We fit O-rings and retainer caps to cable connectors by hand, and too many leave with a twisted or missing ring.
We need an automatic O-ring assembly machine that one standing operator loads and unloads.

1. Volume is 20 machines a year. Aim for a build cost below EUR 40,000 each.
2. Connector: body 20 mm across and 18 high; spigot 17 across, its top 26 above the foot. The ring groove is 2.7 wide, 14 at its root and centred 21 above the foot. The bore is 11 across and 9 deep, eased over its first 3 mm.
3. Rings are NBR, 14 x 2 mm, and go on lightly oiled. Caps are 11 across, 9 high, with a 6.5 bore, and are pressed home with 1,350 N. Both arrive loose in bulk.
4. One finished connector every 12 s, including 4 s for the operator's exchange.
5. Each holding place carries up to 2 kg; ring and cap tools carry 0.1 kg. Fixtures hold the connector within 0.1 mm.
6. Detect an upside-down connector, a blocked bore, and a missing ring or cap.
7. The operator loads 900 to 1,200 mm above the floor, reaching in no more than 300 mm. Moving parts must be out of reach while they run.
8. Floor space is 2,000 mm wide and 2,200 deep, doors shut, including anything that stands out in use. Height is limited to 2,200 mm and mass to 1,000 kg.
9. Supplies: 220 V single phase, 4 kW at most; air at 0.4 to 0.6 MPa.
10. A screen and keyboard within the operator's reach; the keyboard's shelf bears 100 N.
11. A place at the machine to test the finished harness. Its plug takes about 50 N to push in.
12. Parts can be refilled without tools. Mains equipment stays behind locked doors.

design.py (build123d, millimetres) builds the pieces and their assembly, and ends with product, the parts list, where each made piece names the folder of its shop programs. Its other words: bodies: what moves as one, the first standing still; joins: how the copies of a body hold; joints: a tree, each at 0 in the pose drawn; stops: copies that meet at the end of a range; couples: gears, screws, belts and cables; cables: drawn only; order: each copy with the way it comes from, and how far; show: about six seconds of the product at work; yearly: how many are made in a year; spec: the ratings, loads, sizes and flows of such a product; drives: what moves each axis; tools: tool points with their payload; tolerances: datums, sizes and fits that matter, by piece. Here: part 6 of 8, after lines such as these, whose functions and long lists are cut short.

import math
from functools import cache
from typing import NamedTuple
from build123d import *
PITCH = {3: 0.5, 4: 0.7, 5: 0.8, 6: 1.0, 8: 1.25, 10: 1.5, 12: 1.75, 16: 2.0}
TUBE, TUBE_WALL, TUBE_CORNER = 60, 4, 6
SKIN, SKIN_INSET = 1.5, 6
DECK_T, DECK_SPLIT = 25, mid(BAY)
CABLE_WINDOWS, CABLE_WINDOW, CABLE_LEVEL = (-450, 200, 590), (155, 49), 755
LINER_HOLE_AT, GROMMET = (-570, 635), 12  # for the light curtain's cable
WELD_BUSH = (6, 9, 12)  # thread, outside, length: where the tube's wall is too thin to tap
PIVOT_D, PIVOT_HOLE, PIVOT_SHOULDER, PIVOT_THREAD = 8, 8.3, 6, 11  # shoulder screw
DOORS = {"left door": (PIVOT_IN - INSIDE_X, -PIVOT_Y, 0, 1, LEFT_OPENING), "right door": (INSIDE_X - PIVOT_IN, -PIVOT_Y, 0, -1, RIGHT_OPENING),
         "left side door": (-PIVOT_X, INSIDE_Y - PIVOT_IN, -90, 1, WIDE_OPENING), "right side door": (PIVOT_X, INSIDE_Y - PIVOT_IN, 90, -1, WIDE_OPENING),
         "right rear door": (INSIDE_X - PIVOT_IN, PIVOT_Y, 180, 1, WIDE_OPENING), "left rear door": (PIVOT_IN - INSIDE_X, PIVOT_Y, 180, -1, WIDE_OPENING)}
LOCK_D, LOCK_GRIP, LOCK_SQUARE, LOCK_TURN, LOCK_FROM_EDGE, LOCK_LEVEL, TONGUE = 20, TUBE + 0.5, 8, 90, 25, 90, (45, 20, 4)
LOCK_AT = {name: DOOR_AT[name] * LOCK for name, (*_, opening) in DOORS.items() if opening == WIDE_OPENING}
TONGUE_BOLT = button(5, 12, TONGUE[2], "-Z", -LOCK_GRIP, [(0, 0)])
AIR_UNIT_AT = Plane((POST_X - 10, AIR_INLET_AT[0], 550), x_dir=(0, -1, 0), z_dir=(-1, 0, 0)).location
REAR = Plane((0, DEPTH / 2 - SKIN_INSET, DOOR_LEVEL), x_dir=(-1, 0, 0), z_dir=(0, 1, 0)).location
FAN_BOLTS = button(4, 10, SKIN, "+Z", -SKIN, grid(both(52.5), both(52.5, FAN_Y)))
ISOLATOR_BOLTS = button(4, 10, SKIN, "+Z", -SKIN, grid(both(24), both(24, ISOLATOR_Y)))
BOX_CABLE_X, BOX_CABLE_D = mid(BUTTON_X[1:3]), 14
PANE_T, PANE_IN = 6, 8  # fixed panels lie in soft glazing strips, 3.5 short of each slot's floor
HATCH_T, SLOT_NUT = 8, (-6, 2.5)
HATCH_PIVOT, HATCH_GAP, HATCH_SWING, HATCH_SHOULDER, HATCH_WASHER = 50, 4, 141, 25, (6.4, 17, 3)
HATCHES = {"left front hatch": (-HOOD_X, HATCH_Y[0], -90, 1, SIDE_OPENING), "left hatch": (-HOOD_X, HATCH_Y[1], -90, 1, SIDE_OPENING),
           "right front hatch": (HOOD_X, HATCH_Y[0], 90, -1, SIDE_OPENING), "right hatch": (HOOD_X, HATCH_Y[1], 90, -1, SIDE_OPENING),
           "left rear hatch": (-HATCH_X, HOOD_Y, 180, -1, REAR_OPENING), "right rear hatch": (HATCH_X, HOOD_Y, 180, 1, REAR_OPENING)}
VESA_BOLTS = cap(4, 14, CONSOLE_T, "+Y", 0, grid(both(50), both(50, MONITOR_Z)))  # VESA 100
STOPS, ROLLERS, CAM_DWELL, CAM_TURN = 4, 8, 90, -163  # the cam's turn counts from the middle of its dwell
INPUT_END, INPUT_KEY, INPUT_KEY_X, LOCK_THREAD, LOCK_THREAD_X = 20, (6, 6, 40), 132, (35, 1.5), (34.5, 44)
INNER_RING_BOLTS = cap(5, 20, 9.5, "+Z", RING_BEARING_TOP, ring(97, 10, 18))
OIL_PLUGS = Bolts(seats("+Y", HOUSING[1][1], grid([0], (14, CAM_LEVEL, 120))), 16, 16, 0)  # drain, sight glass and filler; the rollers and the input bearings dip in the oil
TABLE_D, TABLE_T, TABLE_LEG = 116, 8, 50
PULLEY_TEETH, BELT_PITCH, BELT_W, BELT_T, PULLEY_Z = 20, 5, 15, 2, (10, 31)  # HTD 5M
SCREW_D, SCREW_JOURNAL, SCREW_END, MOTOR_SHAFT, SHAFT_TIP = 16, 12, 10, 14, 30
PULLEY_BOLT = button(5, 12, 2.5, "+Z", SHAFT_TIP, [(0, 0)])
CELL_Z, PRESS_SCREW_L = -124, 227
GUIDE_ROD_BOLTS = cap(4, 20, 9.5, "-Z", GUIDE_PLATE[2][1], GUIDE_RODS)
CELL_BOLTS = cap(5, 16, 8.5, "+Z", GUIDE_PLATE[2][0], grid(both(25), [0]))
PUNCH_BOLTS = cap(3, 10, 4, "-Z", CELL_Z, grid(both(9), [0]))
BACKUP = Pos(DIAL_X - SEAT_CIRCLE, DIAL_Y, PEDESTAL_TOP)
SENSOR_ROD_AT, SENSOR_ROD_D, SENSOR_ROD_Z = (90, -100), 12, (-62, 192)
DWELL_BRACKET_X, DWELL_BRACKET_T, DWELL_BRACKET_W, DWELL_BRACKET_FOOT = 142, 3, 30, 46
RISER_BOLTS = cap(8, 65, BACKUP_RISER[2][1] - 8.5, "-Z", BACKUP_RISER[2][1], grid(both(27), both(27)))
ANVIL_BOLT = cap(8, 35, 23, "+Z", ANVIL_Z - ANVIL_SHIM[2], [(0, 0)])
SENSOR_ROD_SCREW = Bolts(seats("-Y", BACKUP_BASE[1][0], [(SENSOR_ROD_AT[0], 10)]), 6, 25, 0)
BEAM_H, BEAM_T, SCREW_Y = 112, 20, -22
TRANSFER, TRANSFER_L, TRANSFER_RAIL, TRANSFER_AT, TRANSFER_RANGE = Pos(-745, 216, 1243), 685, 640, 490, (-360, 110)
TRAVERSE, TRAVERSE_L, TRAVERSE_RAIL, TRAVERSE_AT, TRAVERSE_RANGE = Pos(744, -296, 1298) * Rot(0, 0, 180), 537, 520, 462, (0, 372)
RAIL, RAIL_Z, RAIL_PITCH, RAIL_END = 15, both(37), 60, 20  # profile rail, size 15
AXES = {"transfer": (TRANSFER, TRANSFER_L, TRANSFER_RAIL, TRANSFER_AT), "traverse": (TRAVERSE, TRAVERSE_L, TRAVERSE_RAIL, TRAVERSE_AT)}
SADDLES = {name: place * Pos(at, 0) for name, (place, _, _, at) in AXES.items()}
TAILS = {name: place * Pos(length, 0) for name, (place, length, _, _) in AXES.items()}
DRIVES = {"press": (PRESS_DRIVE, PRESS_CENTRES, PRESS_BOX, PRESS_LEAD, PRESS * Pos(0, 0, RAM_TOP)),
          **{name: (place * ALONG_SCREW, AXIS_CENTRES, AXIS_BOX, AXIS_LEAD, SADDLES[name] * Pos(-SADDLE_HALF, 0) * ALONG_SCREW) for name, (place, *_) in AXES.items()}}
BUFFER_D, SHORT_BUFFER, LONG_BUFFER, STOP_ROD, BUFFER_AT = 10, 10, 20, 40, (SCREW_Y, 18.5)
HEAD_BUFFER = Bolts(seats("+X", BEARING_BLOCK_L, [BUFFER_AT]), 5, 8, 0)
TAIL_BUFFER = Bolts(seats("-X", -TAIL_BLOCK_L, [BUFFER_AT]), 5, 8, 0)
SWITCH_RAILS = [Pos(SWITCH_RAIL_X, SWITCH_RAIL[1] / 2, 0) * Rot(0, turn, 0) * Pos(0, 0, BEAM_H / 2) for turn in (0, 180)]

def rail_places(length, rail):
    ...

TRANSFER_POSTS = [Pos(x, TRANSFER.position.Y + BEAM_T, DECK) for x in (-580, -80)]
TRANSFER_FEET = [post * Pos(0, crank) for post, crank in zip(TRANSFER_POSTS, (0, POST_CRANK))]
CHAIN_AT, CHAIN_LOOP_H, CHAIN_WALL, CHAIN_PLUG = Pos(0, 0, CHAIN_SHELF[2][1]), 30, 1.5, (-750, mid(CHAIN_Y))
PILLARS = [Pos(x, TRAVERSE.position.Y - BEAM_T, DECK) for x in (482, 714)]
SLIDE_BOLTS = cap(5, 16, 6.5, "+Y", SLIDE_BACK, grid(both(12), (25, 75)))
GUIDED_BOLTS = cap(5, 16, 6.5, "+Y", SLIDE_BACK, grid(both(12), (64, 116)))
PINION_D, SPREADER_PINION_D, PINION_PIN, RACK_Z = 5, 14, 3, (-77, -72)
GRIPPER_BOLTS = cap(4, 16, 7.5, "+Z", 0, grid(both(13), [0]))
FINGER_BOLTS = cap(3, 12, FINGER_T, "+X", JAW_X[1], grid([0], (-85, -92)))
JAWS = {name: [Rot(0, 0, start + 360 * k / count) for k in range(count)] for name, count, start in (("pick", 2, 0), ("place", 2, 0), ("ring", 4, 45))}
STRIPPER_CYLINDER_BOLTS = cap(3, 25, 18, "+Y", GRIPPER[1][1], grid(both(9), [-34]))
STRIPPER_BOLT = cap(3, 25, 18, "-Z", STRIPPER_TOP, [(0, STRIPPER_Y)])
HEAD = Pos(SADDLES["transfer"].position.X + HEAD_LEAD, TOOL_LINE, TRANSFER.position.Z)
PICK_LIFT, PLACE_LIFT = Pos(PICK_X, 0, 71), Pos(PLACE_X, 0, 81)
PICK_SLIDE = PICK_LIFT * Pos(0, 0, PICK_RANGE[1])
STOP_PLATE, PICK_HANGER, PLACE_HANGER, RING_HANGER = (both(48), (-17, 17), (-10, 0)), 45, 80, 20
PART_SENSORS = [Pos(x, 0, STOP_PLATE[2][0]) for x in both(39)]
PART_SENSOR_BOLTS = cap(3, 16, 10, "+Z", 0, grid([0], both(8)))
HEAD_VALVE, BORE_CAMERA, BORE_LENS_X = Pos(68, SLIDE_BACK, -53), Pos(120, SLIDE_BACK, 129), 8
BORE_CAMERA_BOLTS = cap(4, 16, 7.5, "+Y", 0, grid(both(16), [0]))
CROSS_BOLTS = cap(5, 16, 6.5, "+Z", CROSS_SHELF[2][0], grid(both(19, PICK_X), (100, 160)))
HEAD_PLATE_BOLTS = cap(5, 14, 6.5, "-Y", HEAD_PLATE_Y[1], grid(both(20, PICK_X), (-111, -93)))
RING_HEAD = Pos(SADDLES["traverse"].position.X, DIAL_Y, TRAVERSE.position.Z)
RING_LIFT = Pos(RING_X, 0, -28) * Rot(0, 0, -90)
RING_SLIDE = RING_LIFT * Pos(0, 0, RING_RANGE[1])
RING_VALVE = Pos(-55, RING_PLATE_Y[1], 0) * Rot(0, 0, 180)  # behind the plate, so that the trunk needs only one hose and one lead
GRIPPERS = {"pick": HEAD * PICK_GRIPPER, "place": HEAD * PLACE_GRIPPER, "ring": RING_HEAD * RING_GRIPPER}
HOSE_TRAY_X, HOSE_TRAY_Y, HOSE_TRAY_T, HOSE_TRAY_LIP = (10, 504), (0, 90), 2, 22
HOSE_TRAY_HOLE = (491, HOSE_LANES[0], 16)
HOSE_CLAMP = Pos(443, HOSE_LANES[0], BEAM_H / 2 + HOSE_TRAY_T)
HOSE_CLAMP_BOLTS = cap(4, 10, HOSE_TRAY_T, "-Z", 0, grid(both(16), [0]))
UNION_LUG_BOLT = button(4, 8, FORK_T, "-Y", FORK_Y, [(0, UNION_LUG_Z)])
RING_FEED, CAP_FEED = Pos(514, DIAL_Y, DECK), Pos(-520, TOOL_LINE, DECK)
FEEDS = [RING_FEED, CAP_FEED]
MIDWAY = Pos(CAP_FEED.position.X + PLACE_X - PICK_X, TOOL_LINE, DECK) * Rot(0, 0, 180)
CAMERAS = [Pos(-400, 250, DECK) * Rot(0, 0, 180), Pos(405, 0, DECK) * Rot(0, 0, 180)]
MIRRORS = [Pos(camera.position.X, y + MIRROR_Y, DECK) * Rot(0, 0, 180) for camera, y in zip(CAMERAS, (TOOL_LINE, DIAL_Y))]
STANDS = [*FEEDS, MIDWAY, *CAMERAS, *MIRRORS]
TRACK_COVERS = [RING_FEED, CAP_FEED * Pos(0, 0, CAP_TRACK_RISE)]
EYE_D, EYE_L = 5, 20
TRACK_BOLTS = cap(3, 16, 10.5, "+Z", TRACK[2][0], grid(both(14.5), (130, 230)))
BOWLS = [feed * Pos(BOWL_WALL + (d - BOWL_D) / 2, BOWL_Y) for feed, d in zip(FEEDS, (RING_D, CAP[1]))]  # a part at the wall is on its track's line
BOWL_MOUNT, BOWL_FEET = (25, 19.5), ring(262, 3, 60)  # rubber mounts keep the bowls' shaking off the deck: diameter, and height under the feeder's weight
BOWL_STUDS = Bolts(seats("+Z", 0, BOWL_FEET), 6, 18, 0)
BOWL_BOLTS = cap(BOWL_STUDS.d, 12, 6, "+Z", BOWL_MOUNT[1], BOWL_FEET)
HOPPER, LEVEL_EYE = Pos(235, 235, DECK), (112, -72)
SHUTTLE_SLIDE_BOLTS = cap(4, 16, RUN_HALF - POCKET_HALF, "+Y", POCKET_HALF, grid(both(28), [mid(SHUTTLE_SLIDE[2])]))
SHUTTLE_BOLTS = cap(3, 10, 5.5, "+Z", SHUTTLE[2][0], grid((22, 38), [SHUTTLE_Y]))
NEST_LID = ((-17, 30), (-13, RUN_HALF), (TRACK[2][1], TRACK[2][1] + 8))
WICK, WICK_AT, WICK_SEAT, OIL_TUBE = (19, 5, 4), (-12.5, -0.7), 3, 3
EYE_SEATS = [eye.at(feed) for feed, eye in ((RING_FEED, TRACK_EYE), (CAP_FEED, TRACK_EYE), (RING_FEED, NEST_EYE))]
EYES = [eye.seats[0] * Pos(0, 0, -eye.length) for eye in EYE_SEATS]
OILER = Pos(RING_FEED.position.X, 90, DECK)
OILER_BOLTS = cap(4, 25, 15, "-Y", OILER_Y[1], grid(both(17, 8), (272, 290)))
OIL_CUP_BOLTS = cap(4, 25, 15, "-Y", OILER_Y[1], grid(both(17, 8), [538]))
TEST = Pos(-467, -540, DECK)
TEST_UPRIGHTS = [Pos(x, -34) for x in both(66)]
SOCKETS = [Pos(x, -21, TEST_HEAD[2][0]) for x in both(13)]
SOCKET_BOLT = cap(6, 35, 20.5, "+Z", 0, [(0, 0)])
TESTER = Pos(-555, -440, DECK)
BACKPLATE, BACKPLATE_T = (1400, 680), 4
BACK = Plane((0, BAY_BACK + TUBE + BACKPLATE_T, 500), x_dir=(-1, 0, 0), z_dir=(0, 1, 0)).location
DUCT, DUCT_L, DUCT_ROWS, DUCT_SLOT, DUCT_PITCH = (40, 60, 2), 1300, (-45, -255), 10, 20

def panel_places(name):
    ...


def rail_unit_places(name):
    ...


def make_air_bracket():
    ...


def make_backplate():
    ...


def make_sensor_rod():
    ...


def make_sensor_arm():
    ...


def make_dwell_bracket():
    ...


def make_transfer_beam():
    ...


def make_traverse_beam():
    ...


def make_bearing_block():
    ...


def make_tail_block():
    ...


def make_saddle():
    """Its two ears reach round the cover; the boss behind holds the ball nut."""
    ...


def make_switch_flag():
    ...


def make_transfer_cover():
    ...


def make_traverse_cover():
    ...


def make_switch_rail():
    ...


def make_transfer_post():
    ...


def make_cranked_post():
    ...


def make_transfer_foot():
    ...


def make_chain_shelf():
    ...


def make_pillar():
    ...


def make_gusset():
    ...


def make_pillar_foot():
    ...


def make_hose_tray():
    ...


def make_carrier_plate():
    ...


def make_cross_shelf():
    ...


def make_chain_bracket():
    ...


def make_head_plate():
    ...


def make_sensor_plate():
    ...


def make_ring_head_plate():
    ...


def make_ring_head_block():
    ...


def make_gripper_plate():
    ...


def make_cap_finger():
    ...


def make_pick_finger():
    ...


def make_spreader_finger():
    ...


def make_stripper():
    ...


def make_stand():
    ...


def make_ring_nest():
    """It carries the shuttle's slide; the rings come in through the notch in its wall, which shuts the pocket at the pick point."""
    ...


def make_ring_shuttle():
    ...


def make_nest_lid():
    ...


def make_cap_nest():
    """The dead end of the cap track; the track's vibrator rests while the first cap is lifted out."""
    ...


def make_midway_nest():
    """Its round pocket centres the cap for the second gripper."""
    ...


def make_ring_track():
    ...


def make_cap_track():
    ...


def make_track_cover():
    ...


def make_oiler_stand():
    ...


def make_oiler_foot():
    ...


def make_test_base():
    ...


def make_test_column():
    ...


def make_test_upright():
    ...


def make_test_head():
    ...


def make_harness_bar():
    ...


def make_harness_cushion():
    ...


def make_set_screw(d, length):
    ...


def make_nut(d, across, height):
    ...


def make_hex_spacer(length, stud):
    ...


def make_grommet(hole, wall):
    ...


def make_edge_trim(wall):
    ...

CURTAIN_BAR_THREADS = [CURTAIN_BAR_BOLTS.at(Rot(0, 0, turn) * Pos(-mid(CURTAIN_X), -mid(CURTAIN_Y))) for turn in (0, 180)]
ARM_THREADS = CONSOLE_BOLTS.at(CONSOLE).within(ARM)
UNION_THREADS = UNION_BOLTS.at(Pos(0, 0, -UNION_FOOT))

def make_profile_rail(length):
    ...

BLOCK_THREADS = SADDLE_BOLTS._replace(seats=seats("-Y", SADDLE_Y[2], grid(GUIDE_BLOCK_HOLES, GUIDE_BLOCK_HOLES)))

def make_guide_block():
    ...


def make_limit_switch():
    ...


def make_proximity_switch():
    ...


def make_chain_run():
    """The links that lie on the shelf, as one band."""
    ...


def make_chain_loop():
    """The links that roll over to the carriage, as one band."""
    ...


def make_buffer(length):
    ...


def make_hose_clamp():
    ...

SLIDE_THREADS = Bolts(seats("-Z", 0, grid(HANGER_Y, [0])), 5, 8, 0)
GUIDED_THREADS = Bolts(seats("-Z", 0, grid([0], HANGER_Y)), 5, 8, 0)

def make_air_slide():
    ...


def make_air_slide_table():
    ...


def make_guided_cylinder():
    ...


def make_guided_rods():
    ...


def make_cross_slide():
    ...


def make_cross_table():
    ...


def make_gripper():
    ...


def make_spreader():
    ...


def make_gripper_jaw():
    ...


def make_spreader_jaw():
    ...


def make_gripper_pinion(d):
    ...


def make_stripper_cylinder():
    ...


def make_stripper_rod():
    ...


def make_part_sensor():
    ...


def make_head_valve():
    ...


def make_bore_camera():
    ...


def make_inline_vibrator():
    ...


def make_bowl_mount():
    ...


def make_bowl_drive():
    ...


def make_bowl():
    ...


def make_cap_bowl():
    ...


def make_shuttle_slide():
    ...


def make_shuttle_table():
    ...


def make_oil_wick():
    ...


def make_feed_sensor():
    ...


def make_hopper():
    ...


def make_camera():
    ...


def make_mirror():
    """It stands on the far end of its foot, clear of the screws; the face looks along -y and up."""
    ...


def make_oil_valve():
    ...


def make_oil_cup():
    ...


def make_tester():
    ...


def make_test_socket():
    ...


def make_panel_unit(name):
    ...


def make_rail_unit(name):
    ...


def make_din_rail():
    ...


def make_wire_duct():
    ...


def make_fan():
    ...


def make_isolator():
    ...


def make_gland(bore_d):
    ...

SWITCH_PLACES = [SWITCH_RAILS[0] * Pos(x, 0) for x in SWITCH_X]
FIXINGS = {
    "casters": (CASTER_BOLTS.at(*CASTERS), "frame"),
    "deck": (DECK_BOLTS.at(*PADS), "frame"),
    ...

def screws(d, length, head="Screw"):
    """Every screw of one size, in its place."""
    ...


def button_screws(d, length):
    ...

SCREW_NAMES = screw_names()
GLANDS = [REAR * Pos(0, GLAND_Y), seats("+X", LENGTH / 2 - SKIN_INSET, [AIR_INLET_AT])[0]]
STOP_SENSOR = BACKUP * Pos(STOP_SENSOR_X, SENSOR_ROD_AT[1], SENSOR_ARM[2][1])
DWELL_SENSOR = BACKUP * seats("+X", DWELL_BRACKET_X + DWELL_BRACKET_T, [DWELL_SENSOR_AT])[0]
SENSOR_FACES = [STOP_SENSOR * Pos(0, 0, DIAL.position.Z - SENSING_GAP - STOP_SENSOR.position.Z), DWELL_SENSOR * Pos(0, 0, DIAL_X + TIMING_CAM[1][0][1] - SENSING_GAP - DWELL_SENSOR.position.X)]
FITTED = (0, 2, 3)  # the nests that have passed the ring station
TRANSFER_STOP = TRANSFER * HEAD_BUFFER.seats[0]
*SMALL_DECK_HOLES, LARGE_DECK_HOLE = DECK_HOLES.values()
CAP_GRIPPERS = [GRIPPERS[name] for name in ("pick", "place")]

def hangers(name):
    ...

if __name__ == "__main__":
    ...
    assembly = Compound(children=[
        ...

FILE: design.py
        BACKUP * Pos(*SENSOR_ROD_AT) * make_sensor_rod(),  # Sensor rod-1
        BACKUP * SENSOR_ROD_SCREW.seats[0] * Pos(0, 0, 1) * make_set_screw(SENSOR_ROD_SCREW.d, SENSOR_ROD_SCREW.length),  # Rod screw-1
        BACKUP * make_sensor_arm(),  # Sensor arm-1
        BACKUP * make_dwell_bracket(),  # Dwell bracket-1
        *[place * make_proximity_switch() for place in SENSOR_FACES],  # Proximity switch
        *[place * Pos(0, 0, z) * make_nut(12, 18, 6) for place, t in ((STOP_SENSOR, 8), (DWELL_SENSOR, DWELL_BRACKET_T)) for z in (0, -t - 6)],  # Switch nut

        TRANSFER * make_transfer_beam(),  # Transfer beam-1
        TRAVERSE * make_traverse_beam(),  # Traverse beam-1
        *[TRANSFER * place * make_profile_rail(TRANSFER_RAIL) for place in rail_places(TRANSFER_L, TRANSFER_RAIL)],  # Transfer rail
        *[TRAVERSE * place * make_profile_rail(TRAVERSE_RAIL) for place in rail_places(TRAVERSE_L, TRAVERSE_RAIL)],  # Traverse rail
        *[saddle * Pos(0, 0, z) * make_guide_block() for saddle in SADDLES.values() for z in RAIL_Z],  # Guide block
        *[saddle * make_saddle() for saddle in SADDLES.values()],  # Saddle
        *[place * make_bearing_block() for place, *_ in AXES.values()],  # Bearing block
        *[tail * make_tail_block() for tail in TAILS.values()],  # Tail block
        TRANSFER_STOP * make_hex_spacer(STOP_ROD, HEAD_BUFFER.length),  # Stop rod-1
        *[place * make_buffer(SHORT_BUFFER) for place in (TRANSFER_STOP * Pos(0, 0, STOP_ROD), TRAVERSE * HEAD_BUFFER.seats[0], TAILS["traverse"] * TAIL_BUFFER.seats[0])],  # Short buffer
        TAILS["transfer"] * TAIL_BUFFER.seats[0] * make_buffer(LONG_BUFFER),  # Long buffer-1
        TRANSFER * make_transfer_cover(),  # Transfer cover-1
        TRAVERSE * make_traverse_cover(),  # Traverse cover-1
        *[TRANSFER * place * make_switch_rail() for place in SWITCH_RAILS],  # Switch rail
        *[TRANSFER * place * make_limit_switch() for place in SWITCH_PLACES],  # Limit switch
        SADDLES["transfer"] * make_switch_flag(),  # Switch flag-1
        TRANSFER_POSTS[0] * make_transfer_post(),  # Transfer post-1
        TRANSFER_POSTS[1] * make_cranked_post(),  # Cranked post-1
        *[place * make_transfer_foot() for place in TRANSFER_FEET],  # Transfer foot
        CHAIN_AT * make_chain_shelf(),  # Chain shelf-1
        CHAIN_AT * make_chain_run(),  # Chain run-1
        CHAIN_AT * make_chain_loop(),  # Chain loop-1
        *[place * make_pillar() for place in PILLARS],  # Pillar
        *[place * make_gusset() for place in PILLARS],  # Gusset
        *[place * make_pillar_foot() for place in PILLARS],  # Pillar foot
        TRAVERSE * make_hose_tray(),  # Hose tray-1
        TRAVERSE * Pos(*HOSE_TRAY_HOLE[:2], (BEAM_H + HOSE_TRAY_T) / 2) * make_grommet(HOSE_TRAY_HOLE[2], HOSE_TRAY_T),  # Tray grommet-1
        TRAVERSE * HOSE_CLAMP * make_hose_clamp(),  # Hose clamp-1

        HEAD * make_carrier_plate(),  # Carrier plate-1
        HEAD * make_chain_bracket(),  # Chain bracket-1
        HEAD * make_cross_shelf(),  # Cross shelf-1
        HEAD * make_cross_slide(),  # Cross slide-1
        HEAD * make_cross_table(),  # Cross table-1
        HEAD * make_head_plate(),  # Head plate-1
        *[place * make_head_valve() for place in (HEAD * HEAD_VALVE, RING_HEAD * RING_VALVE)],  # Head valve
        HEAD * BORE_CAMERA * make_bore_camera(),  # Bore camera-1
        *[place * make_air_slide() for place in (HEAD * PICK_SLIDE, RING_HEAD * RING_SLIDE)],  # Air slide
        *[place * make_air_slide_table() for place in (HEAD * PICK_LIFT, RING_HEAD * RING_LIFT)],  # Air slide table
        HEAD * PICK_LIFT * make_sensor_plate(),  # Sensor plate-1
        *[HEAD * PICK_LIFT * place * make_part_sensor() for place in PART_SENSORS],  # Part sensor
        HEAD * PLACE_LIFT * make_guided_cylinder(),  # Guided cylinder-1
        HEAD * PLACE_LIFT * make_guided_rods(),  # Guided rods-1
        RING_HEAD * make_ring_head_plate(),  # Ring head plate-1
        RING_HEAD * make_ring_head_block(),  # Ring head block-1
        *[place * make_hex_spacer(PICK_HANGER, 18) for place in hangers("pick")],  # Pick hanger
        *[place * make_hex_spacer(PLACE_HANGER, 8) for place in hangers("place")],  # Place hanger
        *[place * make_hex_spacer(RING_HANGER, 8) for place in hangers("ring")],  # Ring hanger
        *[place * make_gripper_plate() for place in GRIPPERS.values()],  # Gripper plate
        *[place * make_gripper() for place in CAP_GRIPPERS],  # Gripper
        *[place * jaw * make_gripper_jaw() for place in CAP_GRIPPERS for jaw in JAWS["pick"]],  # Gripper jaw
        *[place * make_gripper_pinion(PINION_D) for place in CAP_GRIPPERS],  # Gripper pinion
        *[GRIPPERS["pick"] * jaw * make_pick_finger() for jaw in JAWS["pick"]],  # Pick finger
        *[GRIPPERS["place"] * jaw * make_cap_finger() for jaw in JAWS["place"]],  # Cap finger
        GRIPPERS["ring"] * make_spreader(),  # Spreader-1
        *[GRIPPERS["ring"] * jaw * make_spreader_jaw() for jaw in JAWS["ring"]],  # Spreader jaw
        GRIPPERS["ring"] * make_gripper_pinion(SPREADER_PINION_D),  # Spreader pinion-1
        *[GRIPPERS["ring"] * jaw * make_spreader_finger() for jaw in JAWS["ring"]],  # Spreader finger
        GRIPPERS["ring"] * make_stripper_cylinder(),  # Stripper cylinder-1
        GRIPPERS["ring"] * make_stripper_rod(),  # Stripper rod-1
        GRIPPERS["ring"] * make_stripper(),  # Stripper-1

        *[place * make_stand() for place in STANDS],  # Stand
        RING_FEED * make_ring_nest(),  # Ring nest-1
        RING_FEED * make_shuttle_slide(),  # Shuttle slide-1
        RING_FEED * make_shuttle_table(),  # Shuttle table-1
        RING_FEED * make_ring_shuttle(),  # Ring shuttle-1
        RING_FEED * make_nest_lid(),  # Nest lid-1
        RING_FEED * Pos(*WICK_AT, NEST_LID[2][0] + WICK_SEAT) * make_oil_wick(),  # Oil wick-1
        *[place * make_feed_sensor() for place in EYES],  # Feed sensor
        *[eye.seats[0] * make_nut(EYE_D, 8, 4.7) for eye in EYE_SEATS],  # Sensor nut
        CAP_FEED * make_cap_nest(),  # Cap nest-1
        MIDWAY * make_midway_nest(),  # Midway nest-1
        *[place * make_mirror() for place in MIRRORS],  # Mirror
        *[place * make_camera() for place in CAMERAS],  # Camera
        *[feed * make_inline_vibrator() for feed in FEEDS],  # Inline vibrator
        RING_FEED * make_ring_track(),  # Ring track-1
        CAP_FEED * make_cap_track(),  # Cap track-1
        *[place * make_track_cover() for place in TRACK_COVERS],  # Track cover
        *[seat * make_bowl_mount() for seat in BOWL_STUDS.at(*BOWLS).seats],  # Bowl mount
        *[place * make_bowl_drive() for place in BOWLS],  # Bowl drive
        BOWLS[0] * make_bowl(),  # Bowl-1
        BOWLS[1] * make_cap_bowl(),  # Cap bowl-1
        HOPPER * make_hopper(),  # Hopper-1
        OILER * make_oiler_foot(),  # Oiler foot-1
        OILER * make_oiler_stand(),  # Oiler stand-1
        OILER * make_oil_valve(),  # Oil valve-1
        OILER * make_oil_cup(),  # Oil cup-1
        TEST * make_test_base(),  # Test base-1
        TEST * make_test_column(),  # Test column-1
        *[TEST * place * make_test_upright() for place in TEST_UPRIGHTS],  # Test upright
        TEST * make_test_head(),  # Test head-1
        *[TEST * place * make_test_socket() for place in SOCKETS],  # Test socket
        TEST * make_harness_bar(),  # Harness bar-1
        TEST * make_harness_cushion(),  # Harness cushion-1
        TESTER * make_tester(),  # Tester-1

        BACK * make_backplate(),  # Backplate-1
        *[Pos(x, BACK.position.Y - BACKPLATE_T / 2, CABLE_LEVEL) * Rot(0, 0, 180) * make_edge_trim(BACKPLATE_T) for x in CABLE_WINDOWS],  # Backplate trim
        BACK * make_din_rail(),  # DIN rail-1
        *[BACK * Pos(0, y) * make_wire_duct() for y in DUCT_ROWS],  # Wire duct
        *[BACK * place * make_panel_unit("Servo drive") for place in panel_places("Servo drive")],  # Servo drive
        *[BACK * place * make_panel_unit("Inverter") for place in panel_places("Inverter")],  # Inverter
        *[BACK * place * make_panel_unit("Stepper driver") for place in panel_places("Stepper driver")],  # Stepper driver
        *[BACK * place * make_panel_unit("Line filter") for place in panel_places("Line filter")],  # Line filter
        *[BACK * place * make_panel_unit("Vision computer") for place in panel_places("Vision computer")],  # Vision computer
        *[BACK * place * make_panel_unit("Valve island") for place in panel_places("Valve island")],  # Valve island
        *[BACK * place * make_panel_unit("Feeder controller") for place in panel_places("Feeder controller")],  # Feeder controller
        AIR_UNIT_AT * make_air_bracket(),  # Air bracket-1
        AIR_UNIT_AT * make_panel_unit("Air unit"),  # Air unit-1
        *[place * make_rail_unit("End clip") for place in rail_unit_places("End clip")],  # End clip
        *[place * make_rail_unit("Network switch") for place in rail_unit_places("Network switch")],  # Network switch
        *[place * make_rail_unit("PLC") for place in rail_unit_places("PLC")],  # PLC
        *[place * make_rail_unit("Safety relay") for place in rail_unit_places("Safety relay")],  # Safety relay
        *[place * make_rail_unit("Power supply") for place in rail_unit_places("Power supply")],  # Power supply
        *[place * make_rail_unit("Main breaker") for place in rail_unit_places("Main breaker")],  # Main breaker
        *[place * make_rail_unit("Breaker") for place in rail_unit_places("Breaker")],  # Breaker
        *[place * make_rail_unit("Contactor") for place in rail_unit_places("Contactor")],  # Contactor
        *[place * make_rail_unit("Terminal strip") for place in rail_unit_places("Terminal strip")],  # Terminal strip
        *[place * make_rail_unit("Drive breaker") for place in rail_unit_places("Drive breaker")],  # Drive breaker
        *[place * make_rail_unit("Curtain relay") for place in rail_unit_places("Curtain relay")],  # Curtain relay
        REAR * make_fan(),  # Fan-1
        REAR * make_isolator(),  # Isolator-1
        GLANDS[0] * make_gland(11),  # Mains gland-1
        GLANDS[1] * make_gland(10),  # Air inlet-1
        *[place * Pos(0, 0, -SKIN - 5) * make_nut(20, 24, 5) for place in GLANDS],  # Gland nut

        *screws(3, 10),  # Screw M3x10
        *screws(3, 12),  # Screw M3x12
        *screws(3, 16),  # Screw M3x16
        *screws(3, 25),  # Screw M3x25
        *screws(4, 8),  # Screw M4x8
        *screws(4, 10),  # Screw M4x10
        *screws(4, 12),  # Screw M4x12
        *screws(4, 14),  # Screw M4x14
        *screws(4, 16),  # Screw M4x16
        *screws(4, 20),  # Screw M4x20
        *screws(4, 25),  # Screw M4x25
        *screws(4, 40),  # Screw M4x40
        *screws(4, 50),  # Screw M4x50
        *screws(5, 12),  # Screw M5x12
        *screws(5, 14),  # Screw M5x14
        *screws(5, 16),  # Screw M5x16
        *screws(5, 20),  # Screw M5x20
        *screws(5, 25),  # Screw M5x25
        *screws(5, 50),  # Screw M5x50
        *screws(6, 12),  # Screw M6x12
        *screws(6, 16),  # Screw M6x16
        *screws(6, 20),  # Screw M6x20
        *screws(6, 25),  # Screw M6x25
        *screws(6, 30),  # Screw M6x30
        *screws(6, 35),  # Screw M6x35
        *screws(6, 40),  # Screw M6x40
        *screws(6, 60),  # Screw M6x60
        *screws(8, 16),  # Screw M8x16
        *screws(8, 20),  # Screw M8x20
        *screws(8, 25),  # Screw M8x25
        *screws(8, 30),  # Screw M8x30
        *screws(8, 35),  # Screw M8x35
        *screws(8, 45),  # Screw M8x45
        *screws(8, 65),  # Screw M8x65
        *screws(10, 30),  # Screw M10x30
        *screws(10, 40),  # Screw M10x40
        *screws(10, 60),  # Screw M10x60
        *button_screws(3, 6),  # Button screw M3x6
        *button_screws(3, 8),  # Button screw M3x8
        *button_screws(3, 10),  # Button screw M3x10
        *button_screws(4, 6),  # Button screw M4x6
        *button_screws(4, 8),  # Button screw M4x8
        *button_screws(4, 10),  # Button screw M4x10
        *button_screws(4, 20),  # Button screw M4x20
        *button_screws(5, 12),  # Button screw M5x12
        *button_screws(5, 16),  # Button screw M5x16
        *button_screws(6, 55),  # Button screw M6x55
    ])


# ================================================================ The product

S235, DC01, C45 = "mild steel S235", "steel DC01", "steel C45"
AL, AL_PROFILE, AL_SHEET = "aluminium 6061-T6", "aluminium 6063-T6", "aluminium 5052-H32"
WHITE, ANODISED, GREY, PLATED = "#e4e4e4 paint", "#d6d7d9 paint", "#b9babc paint", "nickel steel"
LIGHT, BLACK, STEEL = "#dcdddf plastic", "black plastic", "steel"


def made(material, finish, *names):
    return {name: {"folder": name.lower().replace(" ", "_"), "material": material, "finish": finish} for name in names}


def bought(title, finish, grams, *tapped_holes, material="steel", male=(), **more):
    """A catalogue part. tapped_holes: the groups of screws that go into it; male: its own threads (d, pitch, from z, to z)."""
    threads = [{"male": False, "d": bolts.d, "pitch": PITCH[bolts.d], "from": point(seat), "to": point(seat * Pos(0, 0, -bolts.depth))} for bolts in tapped_holes for seat in bolts.seats]
    threads += [thread(True, *sizes) for sizes in male] + more.pop("threads", [])
    return {"bought": title, "finish": finish, "material": material, "grams": grams, **({"threads": threads} if threads else {}), **more}


def thread(male, d, pitch, start, end):
    return {"male": male, "d": d, "pitch": pitch, "from": [0, 0, start], "to": [0, 0, end]}


def point(place):
    return [round(v, 3) for v in place.position]


def way(place, local=(0, 0, 1)):
    return [round(v, 6) for v in (place * Pos(*local)).position - place.position]


def hex_spacer(length, stud):
    return bought(f"hex spacer M5 x {length}, male-female", STEEL, round(0.4 * length), male=[(5, 0.8, 0, -stud)], threads=[thread(False, 5, 0.8, length, length - 12)])


CAM_SET = "globoidal cam reducer set, 80 centres, 8 rollers, 4 stops, modified sine over 270 degrees"
GEARMOTOR = "hypoid gear motor 25:1, 220 V 400 W, with brake and hollow shaft"
PRESS_SERVO, AXIS_SERVO = "servo motor 220 V 400 W 1.27 Nm, with brake and absolute encoder", "servo motor 220 V 400 W 1.27 Nm, with absolute encoder"
AIR_SLIDE, GUIDED = "air cylinder with slide table and stroke adjusters, bore 16, stroke 50", "guided air cylinder with stroke adjuster, bore 16, stroke 50"
GRIPPER_NAME, SPREADER = "air cylinder with parallel jaws and rack, bore 16, stroke 10", "two-stage air cylinder with four centric jaws and racks, bore 25, stroke 10"
STRIPPER_NAME, ANVIL_NAME = "compact air cylinder with non-rotating rod, bore 12, stroke 10", "high-force air cylinder with three pistons, bore 63, stroke 5"
SHUTTLE_NAME, LOCK_NAME = "air cylinder with slide table and reed switches, bore 8, stroke 30", "quarter-turn cabinet lock for a double-bit key, grip 60"
CROSS_SLIDE, ROTARY_UNION = "electric slide table, stroke 50, stepper 24 V with absolute encoder", "rotary union, 2 air ways and slip ring 24 V"
THRUST_PAIR, TAIL_NAME, CASTER = "angular contact bearing pair 7001 DB", "ball bearing 6000-2RS", "swivel caster 75 with brake"
PANEL_TITLES = {"Servo drive": ("servo drive 220 V 400 W, safe torque off", 900), "Inverter": ("inverter 220 V 750 W with brake output, safe torque off", 1200),
                "Stepper driver": ("closed-loop stepper driver 24 V 3 A, safe torque off", 300),
                "Line filter": ("line filter 250 V 20 A", 600), "Vision computer": ("industrial PC 24 V 60 W, fanless", 2600), "Valve island": ("valve island, 8 solenoid valves 24 V, with pilot check valves and throttles", 1400),
                "Feeder controller": ("feeder controller 220 V 5 A, 5 outputs, with run and sensor inputs", 650),
                "Air unit": ("filter regulator with shut-off, pressure switch and dump valve 24 V", 1300)}
RAIL_TITLES = {"Main breaker": ("circuit breaker 2-pole 250 V 20 A, with residual current trip", 260), "Breaker": ("circuit breaker 2-pole 250 V 6 A", 230),
               "Drive breaker": ("circuit breaker 2-pole 250 V 10 A", 230), "Curtain relay": ("safety relay 24 V for a light curtain, two channels, solid-state outputs", 180),
               "Contactor": ("contactor 3-pole 25 A with mirror contact, coil 24 V", 380), "Power supply": ("power supply 24 V 10 A", 1000),
               "Safety relay": ("safety relay 24 V, two channels", 200), "PLC": ("PLC 24 V, 48 inputs, 32 outputs", 900), "Terminal strip": ("terminal strip, 38 ways with earth", 450),
               "Network switch": ("Ethernet switch 24 V, 5 ports", 260), "End clip": ("DIN rail end clip", 10)}
CHAIN, BOWL_NAME = "energy chain 34 x 40, radius 75", "bowl feeder 250, 220 V 150 W, tooled"

pieces = {
    **made(S235, WHITE, "Corner plate", "Corner post", "Long sill", "Side sill", "Middle rail", "Cross rail", "Bay post", "Short post", "Left lintel", "Right lintel", "Rear lintel", "Side lintel",
           "Pedestal leg", "Long crossbar", "Short crossbar", "Pedestal plate", "Pedestal tie", "Deck pad", "Box lug", "Air bracket"),
    **made(S235, WHITE, "Press foot", "Press column", "Press neck"),
    **made(DC01, WHITE, "Floor", "Rear floor", "Partition", "Bay liner", "Left panel", "Right panel", "Rear panel", "Left door", "Right door", "Wide door", "Button box", "Hose tray", "Dwell bracket", "Switch flag"),
    **made(S235, WHITE, "Console bracket", "Keyboard tray", "Chain bracket"),
    **made(S235, "#d2b48c paint", "Curtain bracket"),
    **made(S235, "zinc steel", "Backplate", "Nut bar"),

    **made(AL, GREY, "Left deck", "Right deck"),
    **made(AL_PROFILE, "aluminium", "Hood corner post", "Hood post", "Hood front rail", "Hood rear rail", "Hood side rail", "Hood cross rail", "Press tube"),
    **made("acrylic", "clear", "Left window", "Right window", "Side hatch"),
    **made("ABS", "#c4c6c4 plastic", "Rear hatch", "Roof panel"),
    **made("aluminium A356", "#d2d4d4 paint", "Indexer housing"),
    **made(S235, "#cfe3e4 paint", "Indexer base"),
    **made(C45, STEEL, "Output shaft", "Input shaft", "Ram", "Punch", "Anvil"),
    **made(C45, PLATED, "Input cover", "Press plate", "Guide plate", "Nest base", "Ram coupling", "Sensor rod"),
    **made("stainless steel 304", "stainless steel", "Torque fork", "Track cover", "Cap finger", "Pick finger", "Spreader finger", "Ring shuttle", "Cap nest", "Midway nest", "Cover shim"),
    **made(AL, "#c6c6dc paint", "Timing cam"),
    **made("acetal (POM)", BLACK, "Nest insert"),
    **made("acetal (POM)", "white plastic", "Pivot block"),
    **made("rubber NBR", "#f0a89c rubber", "Harness cushion"),
    **made(AL_SHEET, "aluminium", "Press belt lid", "Axis belt lid", "Head plaque", "Transfer cover", "Traverse cover"),
    **made(AL, "aluminium", "Arm plate", "Dial", "Tool plate", "Nest post", "Union table", "Torque arm", "Press belt box", "Axis belt box", "Press nose", "Press head",
           "Backup base", "Backup riser", "Backup plate", "Sensor arm", "Transfer beam", "Traverse beam", "Saddle", "Bearing block", "Tail block", "Switch rail", "Transfer post", "Cranked post", "Transfer foot",
           "Chain shelf", "Pillar", "Gusset", "Pillar foot", "Carrier plate", "Cross shelf", "Head plate", "Sensor plate", "Ring head plate", "Ring head block", "Gripper plate", "Stripper",
           "Stand", "Ring nest", "Nest lid", "Ring track", "Cap track", "Oiler foot", "Oiler stand", "Test base", "Test column", "Test upright", "Test head", "Harness bar"),

    **{bolts.name: {"bought": f"{'ISO4762' if bolts.head == 'Screw' else 'ISO7380'} M{bolts.d}x{bolts.length}"} for bolts, _ in FIXINGS.values()},
    "Foot nut": {"bought": "ISO4032 M16"}, "Switch nut": {"bought": "ISO4035 M12x1"}, "Sensor nut": {"bought": "ISO4032 M5"}, "Dowel": {"bought": "ISO2338 6x18"},
    "Timing screw": {"bought": "ISO4026 M6x8"}, "Rod screw": {"bought": "ISO4026 M6x25"}, "Pull screw": {"bought": "TAPPING 2.9x6.5", "finish": "blackened steel"},
    "Circlip": bought("circlip DIN 471, 10 x 1", "blackened steel", 0.3, material="spring steel"),
    "Bearing nut": bought("lock nut M12 x 1 with locking set screw", STEEL, 8, threads=[thread(False, SCREW_JOURNAL, 1, 0, 6)]),
    "Earth lug": bought("earth ring lug M6 with toothed lock washer", "brass", 2, material="copper"),
    "Earth stud": bought("weld stud M5 x 12 with earth lug and nut", "brass", 5),
    "Weld bush": bought("weld-in threaded bush M6, 9 x 12", WHITE, 3, material=S235, threads=[thread(False, 6, 1, WELD_BUSH[2], 0)]),
    "Diamond pin": bought("diamond locating pin 6 m6 x 18, hardened", STEEL, 3),
    "Corner pin": bought("spring pin ISO 8752, 5 x 24", STEEL, 2),
    **{f"{name} grommet": bought(f"rubber grommet {hole} for a wall of {wall}", "#c8c8c8 rubber", grams, material="rubber EPDM") for name, hole, wall, grams in (
        ("Liner", GROMMET, SKIN, 0.6), ("Lintel", BOX_CABLE_D, TUBE_WALL, 1), ("Window", GROMMET, PANE_T, 1), ("Tray", HOSE_TRAY_HOLE[2], HOSE_TRAY_T, 1),
        ("Deck", SMALL_DECK_HOLES[0][2], DECK_T, 10), ("Feeder", LARGE_DECK_HOLE[2], DECK_T, 14))},
    **{f"{name} trim": bought(f"rubber edge grommet for a wall of {wall}", "#c8c8c8 rubber", 8, material="rubber EPDM") for name, wall in (("Partition", SKIN), ("Backplate", BACKPLATE_T))},
    "Sump ring": bought("O-ring 190 x 3", "black rubber", 5, material="rubber NBR"),
    "Cover ring": {"bought": "ORING 52x2", "material": "rubber NBR"},
    "Levelling foot": bought("levelling foot M16, pad 88", "#6e6e70 paint", 620, male=[(16, 2, 50, 175)]),
    "Caster plate": bought(CASTER, "zinc steel", 260), "Caster fork": bought(CASTER, "#7a7a7e paint", 300), "Caster wheel": bought(CASTER, "#222222 plastic", 170, material="PA6"),
    **{f"{name} pivot": bought(f"shoulder screw ISO 7379, 8 x {length}, M6", STEEL, grams, male=[(6, 1, 0, -PIVOT_THREAD)]) for name, length, grams in (("Door", PIVOT_SHOULDER, 9), ("Hatch", HATCH_SHOULDER, 17))},
    "Hatch washer": bought("thick washer DIN 7349, 6.4 x 17 x 3", "zinc steel", 5), "Striker": bought("striker plate 30 x 18 for the magnetic catch", "zinc steel", 6),
    "Hatch stop": bought("door stop strip for slot 8", "aluminium", 230, material=AL_PROFILE),
    **{f"{name} strip": bought(f"soft glazing strip for slot 8 and a panel of {PANE_T}", "#c8c8c8 rubber", grams, material="rubber EPDM") for name, grams in (("Left window", 135), ("Right window", 130), ("Roof", 230))},
    "Lock body": bought(LOCK_NAME, "chrome", 85, material="zinc", male=[(LOCK_D, 1.5, 0, -LOCK_GRIP)]), "Lock spindle": bought(LOCK_NAME, "chrome", 45, TONGUE_BOLT, material="zinc"),
    "Lock tongue": bought("cabinet lock tongue 45, square 8", "zinc steel", 30), "Lock nut": bought("lock nut M20 x 1.5", "zinc steel", 8, threads=[thread(False, LOCK_D, 1.5, 0, 5)]),
    "Door washer": bought("nylon washer 8.4 x 16 x 3", "white plastic", 0.5, material="PA6"),
    "Flush pull": bought("flush pull 97 x 60", "#2fa8d8 plastic", 30, material="ABS"),
    "Door catch": bought("magnetic catch 15 N with coded door switch 24 V", BLACK, 30, material="PA6"),
    "Push button": bought("push button 22 mm, 24 V", "#19cfa6 plastic", 45, material="PA6", male=[(22, 1, 0, -20)]),
    "Selector": bought("selector switch 22 mm, 24 V", BLACK, 50, material="PA6", male=[(22, 1, 0, -20)]),
    "Stop button": bought("emergency stop button 22 mm, two contacts, 24 V", "#e01414 plastic", 70, material="PA6", male=[(22, 1, 0, -20)]),
    "Stop collar": bought("emergency stop collar 52", "#e6d21e plastic", 2, material="ABS"),
    "Button nut": bought("lock nut M22 x 1", BLACK, 3, material="PA6", threads=[thread(False, 22, 1, 0, 6)]),
    **{name: bought("safety light curtain bar, 520 field, 24 V", "#dfc272 paint", 750, bolts, material=AL) for name, bolts in zip(("Curtain bar", "Curtain receiver"), CURTAIN_BAR_THREADS)},
    "Curtain window": bought("safety light curtain bar, 520 field, 24 V", BLACK, 25, material="acrylic"),
    "Hood bracket": bought("corner bracket for 40 profile", "aluminium", 45, material=AL),
    **{name: bought(f"slot nut M{d}, slot 8", "zinc steel", 15, threads=[thread(False, d, PITCH[d], *SLOT_NUT[::-1])]) for name, d in (("Slot nut", 8), ("Hatch nut", 6))},
    "Arm mount": bought("monitor swing arm with friction pivot", WHITE, 380, material=AL), "Swing arm": bought("monitor swing arm with friction pivot", WHITE, 1150, ARM_THREADS, material=AL),
    "Monitor": bought("touch monitor 15.6 inch, 24 V 20 W", "#3a3a3c plastic", 3400, VESA_BOLTS, material="ABS"), "Screen": bought("touch monitor 15.6 inch, 24 V 20 W", "#27aee8 plastic", 400, material="glass"),
    "Keyboard": bought("wireless keyboard", "#2b2b2b plastic", 520, material="ABS"), "Mouse": bought("wireless mouse", "#2b2b2b plastic", 90, material="ABS"),

    **{name: bought(f"{title} M16 with its seal", "brass", 45, material="brass C360", male=[(16, 2, 0, -OIL_PLUGS.length)])
       for name, title in (("Drain plug", "magnetic oil drain plug"), ("Sight glass", "oil sight glass"), ("Filler plug", "vented oil filler plug"))},
    "Thrust shim": bought("bearing shim 22 x 28 x 0.5", STEEL, 1), "Anvil shim": bought("laminated shim 8.4 x 20 x 1", STEEL, 2),
    "Globoidal cam": bought(CAM_SET, STEEL, 1500), "Roller turret": bought(CAM_SET, STEEL, 930),
    "Cam key": bought("key DIN 6885 A 10 x 8 x 40", STEEL, 24), "Motor key": bought("key DIN 6885 A 6 x 6 x 40", STEEL, 11),
    "Cam lock nut": bought("lock nut KMK 7 with locking screw", STEEL, 75, threads=[thread(False, *LOCK_THREAD, 0, 9)]),
    "Bearing cone": bought("tapered roller bearing 32005, cone", STEEL, 80), "Bearing cup": bought("tapered roller bearing 32005, cup", STEEL, 40),
    "Ring bearing inner": bought("crossed roller bearing RU124", "blackened steel", 1200, INNER_RING_BOLTS), "Ring bearing outer": bought("crossed roller bearing RU124", "blackened steel", 1400),
    "Input seal": bought("radial shaft seal 22 x 47 x 7", "black rubber", 8, material="rubber NBR"), "Output seal": bought("radial shaft seal 80 x 100 x 10", "black rubber", 35, material="rubber NBR"),
    "Gearmotor": bought(GEARMOTOR, "#c6c6dc paint", 10500, material=AL), "Fan cowl": bought(GEARMOTOR, BLACK, 200, material="PP"), "Gearmotor hub": bought(GEARMOTOR, STEEL, 1900),
    "Ejector": bought("vacuum ejector with switch", "white plastic", 45, material="PA6"),
    "Connector": bought("connector body being assembled", BLACK, 7, material="PA6", prop=True), "Fitted cap": bought("cap being assembled", "white plastic", 1, material="PA6", prop=True),
    "Fitted ring": {"bought": "ORING 14x2", "material": "rubber NBR", "prop": True},
    "Dial manifold": bought("air manifold, 4 ways, with gauge", BLACK, 160, material=AL), "Vacuum gauge": bought("air manifold, 4 ways, with gauge", "white plastic", 20, material="ABS"),
    "Dial junction box": bought("sensor junction box 24 V, 4 ports", "#b4b4b6 plastic", 110, material="PA6"),
    "Union rotor": bought(ROTARY_UNION, "#149fd0 paint", 250, UNION_THREADS), "Union body": bought(ROTARY_UNION, "#149fd0 paint", 600, UNION_LUG_BOLT, material=AL),
    "Table leg": hex_spacer(TABLE_LEG, 8), "Pick hanger": hex_spacer(PICK_HANGER, 18), "Place hanger": hex_spacer(PLACE_HANGER, 8), "Ring hanger": hex_spacer(RING_HANGER, 8),

    "Press motor": bought(PRESS_SERVO, ANODISED, 1150, material=AL), "Press rotor": bought(PRESS_SERVO, STEEL, 450, PULLEY_BOLT),
    "Axis motor": bought(AXIS_SERVO, ANODISED, 950, material=AL), "Axis rotor": bought(AXIS_SERVO, STEEL, 450, PULLEY_BOLT),
    "Motor pulley": bought("toothed pulley HTD 5M, 20 teeth, bore 14", "aluminium", 32, material=AL), "Screw pulley": bought("toothed pulley HTD 5M, 20 teeth, bore 10", "aluminium", 36, material=AL),
    "Rotor key": bought("key DIN 6885 A 5 x 5 x 14", STEEL, 3), "Spindle key": bought("key DIN 6885 A 3 x 3 x 14", STEEL, 1),
    "End washer": bought("shaft end washer 5.3 x 20 x 1.5", STEEL, 3),
    "Press belt": bought("toothed belt HTD 260-5M-15", "black rubber", 15, material="rubber CR"), "Axis belt": bought("toothed belt HTD 320-5M-15", "black rubber", 18, material="rubber CR"),
    "Thrust inner": bought(THRUST_PAIR, STEEL, 18), "Thrust outer": bought(THRUST_PAIR, STEEL, 26), "Tail inner": bought(TAIL_NAME, STEEL, 7), "Tail outer": bought(TAIL_NAME, STEEL, 12),
    **{f"{name.title()} {part}": bought(f"ball screw 16 x {DRIVES[name][3]}, {length} long, with flanged nut", STEEL, grams, *holes_in, male=male)
       for name, length in (("press", PRESS_SCREW_L), ("transfer", TRANSFER_L), ("traverse", TRAVERSE_L))
       for part, grams, holes_in, male in (("screw", round(1.5 * length), [PULLEY_BOLT], [(SCREW_JOURNAL, 1, -2, PULLEY_Z[0])]), ("nut", 190, [], []))},
    "Ram bush": bought("bronze bush 25 x 28 x 25", "bronze", 27, material="phosphor bronze"), "Rod bush": bought("bronze bush 8 x 12 x 16", "bronze", 9, material="phosphor bronze"),
    "Guide rod": bought("hardened shaft 8 x 150, tapped M4", "chrome", 59, threads=[thread(False, 4, 0.7, 0, GUIDE_ROD_BOLTS.depth)]),
    "Load cell": bought("S-beam load cell 5 kN", "stainless steel", 400, CELL_BOLTS, PUNCH_BOLTS),
    "Anvil cylinder": bought(ANVIL_NAME, "#7fb0b4 paint", 1300, RISER_BOLTS, material=AL), "Anvil piston": bought(ANVIL_NAME, "chrome", 580, ANVIL_BOLT),
    "Amplifier": bought("load cell amplifier 24 V", LIGHT, 70, material="ABS"),
    "Proximity switch": bought("inductive proximity switch M12, factor 1: range 4 on aluminium as on steel, antivalent outputs, 24 V", "#303032 paint", 25, male=[(12, 1, 0, -48)]),
    "Transfer rail": bought(f"profile rail size 15, {TRANSFER_RAIL} long", STEEL, 930), "Traverse rail": bought(f"profile rail size 15, {TRAVERSE_RAIL} long", STEEL, 750),
    "Guide block": bought("ball guide block size 15 with wipers", STEEL, 180, BLOCK_THREADS),
    "Limit switch": bought("inductive limit switch, range 4, 24 V", LIGHT, 6, material="PA6"),
    "Chain run": bought(CHAIN, "#262626 plastic", 600, material="PA6"), "Chain loop": bought(CHAIN, "#262626 plastic", 330, material="PA6"),
    **{name: bought(f"rubber buffer {BUFFER_D} x {length}, stud M5", "black rubber", 3, material="rubber NR", male=[(5, 0.8, 0, -HEAD_BUFFER.length)])
       for name, length in (("Short buffer", SHORT_BUFFER), ("Long buffer", LONG_BUFFER))},
    "Stop rod": hex_spacer(STOP_ROD, HEAD_BUFFER.length),
    "Hose clamp": bought("hose clamp block 8", BLACK, 40, HOSE_CLAMP_BOLTS, material="PA6"),
    "Cross slide": bought(CROSS_SLIDE, ANODISED, 620, CROSS_BOLTS, material=AL), "Cross table": bought(CROSS_SLIDE, STEEL, 380, HEAD_PLATE_BOLTS),
    "Air slide": bought(AIR_SLIDE, ANODISED, 330, SLIDE_BOLTS, material=AL), "Air slide table": bought(AIR_SLIDE, ANODISED, 220, SLIDE_THREADS, material=AL),
    "Guided cylinder": bought(GUIDED, ANODISED, 520, GUIDED_BOLTS, material=AL), "Guided rods": bought(GUIDED, "chrome", 300, GUIDED_THREADS),
    "Gripper": bought(GRIPPER_NAME, ANODISED, 190, GRIPPER_BOLTS, STRIPPER_CYLINDER_BOLTS, material=AL), "Gripper jaw": bought(GRIPPER_NAME, STEEL, 22, FINGER_BOLTS),
    "Gripper pinion": bought(GRIPPER_NAME, STEEL, 1),
    "Spreader": bought(SPREADER, ANODISED, 240, GRIPPER_BOLTS, STRIPPER_CYLINDER_BOLTS, material=AL), "Spreader jaw": bought(SPREADER, STEEL, 20, FINGER_BOLTS), "Spreader pinion": bought(SPREADER, STEEL, 6),
    "Stripper cylinder": bought(STRIPPER_NAME, ANODISED, 50, material=AL), "Stripper rod": bought(STRIPPER_NAME, "chrome", 20, STRIPPER_BOLT),
    "Part sensor": bought("photoelectric sensor 24 V", LIGHT, 15, PART_SENSOR_BOLTS, material="PA6"),
    "Head valve": bought("valve block, 4 solenoid valves 24 V, with pilot check valves and throttles", LIGHT, 140, material=AL),
    "Bore camera": bought("CCD camera 24 V with slim lens", ANODISED, 210, BORE_CAMERA_BOLTS, material=AL),
    "Camera": bought("CCD camera 24 V with C-mount lens and ring light", "#b8b8ba paint", 380, material=AL),
    "Inline vibrator": bought("inline vibrator 220 V 20 W", ANODISED, 5200, TRACK_BOLTS),
    "Bowl drive": bought(BOWL_NAME, "#c9c6c0 paint", 17500), **{name: bought(BOWL_NAME, "stainless steel", 2600, material="stainless steel 304") for name in ("Bowl", "Cap bowl")},
    "Bowl mount": bought("rubber-metal mount 25 x 20, 55 Shore A, steel ends with stud and thread M6", "black rubber", 28, material="rubber NR", male=[(BOWL_STUDS.d, PITCH[BOWL_STUDS.d], 0, -BOWL_STUDS.length)],
                         threads=[thread(False, BOWL_BOLTS.d, PITCH[BOWL_BOLTS.d], BOWL_MOUNT[1], BOWL_MOUNT[1] - BOWL_BOLTS.depth)]),
    "Shuttle slide": bought(SHUTTLE_NAME, ANODISED, 90, SHUTTLE_SLIDE_BOLTS, material=AL), "Shuttle table": bought(SHUTTLE_NAME, ANODISED, 75, SHUTTLE_BOLTS, material=AL),
    "Oil wick": bought("felt wick 19 x 5 x 4", "white felt", 0.1, material="felt"),
    "Feed sensor": bought("photoelectric sensor M5, diffuse, 24 V", "stainless steel", 4, male=[(EYE_D, PITCH[EYE_D], EYE_L, 0)]),
    "Mirror": bought("45 degree mirror 30 x 40 on its mount", "chrome", 65, material=AL),
    "Hopper": bought("vibratory hopper 1 l, 220 V 15 W, with bowl level sensor", "stainless steel", 4200, material="stainless steel 304"),
    "Oil valve": bought("needle dosing valve, air operated", ANODISED, 320, OILER_BOLTS, material=AL), "Oil cup": bought("oil pressure cup 200 ml with regulator", ANODISED, 520, OIL_CUP_BOLTS, material=AL),
    "Tester": bought("harness tester 24 V", LIGHT, 500, material="ABS"), "Test socket": bought("test socket 17", "#d8d2c8 plastic", 40, SOCKET_BOLT, material="acetal (POM)"),

    **{name: bought(title, "#8d9096 plastic", grams, material="PC V0") for name, (title, grams) in {**PANEL_TITLES, **RAIL_TITLES}.items()},
    "DIN rail": bought("DIN rail TH35 x 7.5", "zinc steel", 500), "Wire duct": bought("slotted wire duct 40 x 60", "grey plastic", 520, material="PVC"),
    "Fan": bought("filter fan 120, 24 V 5 W", BLACK, 300, FAN_BOLTS, material="PBT-GF30"),
    "Isolator": bought("lockable isolator switch 250 V 25 A", "#c0281e plastic", 220, ISOLATOR_BOLTS, material="PA6-GF30 V0"),
    "Mains gland": bought("cable gland M20", BLACK, 12, material="PA6", male=[(20, 1.5, 0, -10)]),
    "Air inlet": bought("bulkhead push-in fitting M20, hose 10", BLACK, 25, material="PA6", male=[(20, 1.5, 0, -10)]),
    "Gland nut": bought("lock nut M20 x 1.5", BLACK, 3, material="PA6", threads=[thread(False, 20, 1.5, 0, 5)]),
}
pieces["Input shaft"]["threads"] = [thread(True, *LOCK_THREAD, side * LOCK_THREAD_X[1], side * LOCK_THREAD_X[0]) for side in (-1, 1)]


def copies(name, *numbers):
    return [f"{name}-{n}" for n in numbers]


def first(name, count):
    return copies(name, *range(1, count + 1))


def ones(*names):
    return [f"{name}-1" for name in names]


DOOR_LEAVES = ["Left door-1", "Right door-1", *first("Wide door", 4)]
# For each belt drive: its number, motor, rotor, belt, belt box, lid, and the block that holds the thrust bearing
DRIVE_PARTS = {"press": (1, *ones("Press motor", "Press rotor", "Press belt", "Press belt box", "Press belt lid", "Press head")),
               **{name: (n + 1, *[f"{part}-{n}" for part in ("Axis motor", "Axis rotor", "Axis belt", "Axis belt box", "Axis belt lid", "Bearing block")]) for n, name in enumerate(AXES, 1)}}
HATCH_PANES = [*first("Side hatch", 4), *first("Rear hatch", 2)]
# For each gripper: its body, pinion, the pinion's diameter, and each jaw with its finger
GRIPPER_PARTS = {"pick": ("Gripper-1", "Gripper pinion-1", PINION_D, list(zip(copies("Gripper jaw", 1, 2), first("Pick finger", 2)))),
                 "place": ("Gripper-2", "Gripper pinion-2", PINION_D, list(zip(copies("Gripper jaw", 3, 4), first("Cap finger", 2)))),
                 "ring": ("Spreader-1", "Spreader pinion-1", SPREADER_PINION_D, list(zip(first("Spreader jaw", 4), first("Spreader finger", 4))))}

bodies = {
    "frame": ["Corner post-1"],
    "dial": [*ones("Output shaft", "Roller turret", "Ring bearing inner", "Dial", "Tool plate", "Dial manifold", "Vacuum gauge", "Dial junction box", "Union table", "Union rotor", "Fitted cap"), *first("Fitted ring", len(FITTED)),
             *[copy for name in ("Nest base", "Nest insert", "Nest post", "Ejector", "Connector", "Table leg") for copy in first(name, STOPS)]],
    "cam": [*ones("Input shaft", "Globoidal cam", "Cam key", "Motor key", "Timing cam", "Timing screw", "Gearmotor hub"), *first("Cam lock nut", 2), *first("Bearing cone", 2)],
    "ram": [*ones("Ram", "Press nut", "Ram coupling", "Guide plate", "Load cell", "Punch"), *first("Guide rod", 4)],
    "anvil": ones("Anvil piston", "Anvil shim", "Anvil"),
    "transfer": [*ones("Saddle", "Switch flag", "Transfer nut", "Carrier plate", "Chain bracket", "Chain loop", "Cross shelf", "Cross slide"), *copies("Guide block", 1, 2)],
    "cross": ones("Cross table", "Head plate", "Head valve", "Bore camera", "Air slide", "Guided cylinder"),
    "pick lift": [*ones("Air slide table", "Sensor plate", "Gripper plate", "Gripper"), *first("Part sensor", 2), *first("Pick hanger", 2)],
    "place lift": ["Guided rods-1", "Gripper plate-2", "Gripper-2", *first("Place hanger", 2)],
    "traverse": ["Saddle-2", "Air slide-2", "Head valve-2", *ones("Traverse nut", "Ring head plate", "Ring head block"), *copies("Guide block", 3, 4)],
    "ring lift": ["Air slide table-2", "Gripper plate-3", "Spreader-1", "Stripper cylinder-1", *first("Ring hanger", 2)],
    "stripper": ones("Stripper rod", "Stripper"),
    "shuttle": ones("Shuttle table", "Ring shuttle"),
    **{f"{name} jaw {side}": list(pair) for name, (*_, jaws) in GRIPPER_PARTS.items() for side, pair in enumerate(jaws, 1)},
    **{f"{name} pinion": [pinion] for name, (_, pinion, *_) in GRIPPER_PARTS.items()},
    **{f"{name} rotor": [rotor, f"Rotor key-{n}", f"Motor pulley-{n}", f"End washer-{n}"] for name, (n, _, rotor, *_) in DRIVE_PARTS.items()},
    **{f"{name} screw": [f"{name.title()} screw-1", f"Spindle key-{n}", f"Screw pulley-{n}", f"End washer-{n + 3}", f"Thrust inner-{n}", f"Bearing nut-{n}", *[f"Tail inner-{n - 1}", f"Circlip-{n - 1}"] * (n > 1)] for name, (n, *_) in DRIVE_PARTS.items()},
    **{name: [DOOR_LEAVES[k], f"Flush pull-{k + 1}", f"Earth stud-{len(DOORS) + k + 1}", *copies("Pull screw", 2 * k + 1, 2 * k + 2)] for k, name in enumerate(DOORS)},
    **{name: [HATCH_PANES[k], f"Striker-{k + 1}", *copies("Pivot block", 2 * k + 1, 2 * k + 2)] for k, name in enumerate(HATCHES)},
    "console": ones("Swing arm", "Console bracket", "Keyboard tray", "Monitor", "Screen", "Keyboard", "Mouse"),
}
for number, locked in enumerate(LOCK_AT, 1):
    bodies[locked] += [f"Lock body-{number}", f"Lock nut-{number}"]
    bodies[f"{locked} lock"] = [f"Lock spindle-{number}", f"Lock tongue-{number}"]
for fixing, (_, body) in FIXINGS.items():
    if body != "frame":
        bodies[body] += SCREW_NAMES[fixing]
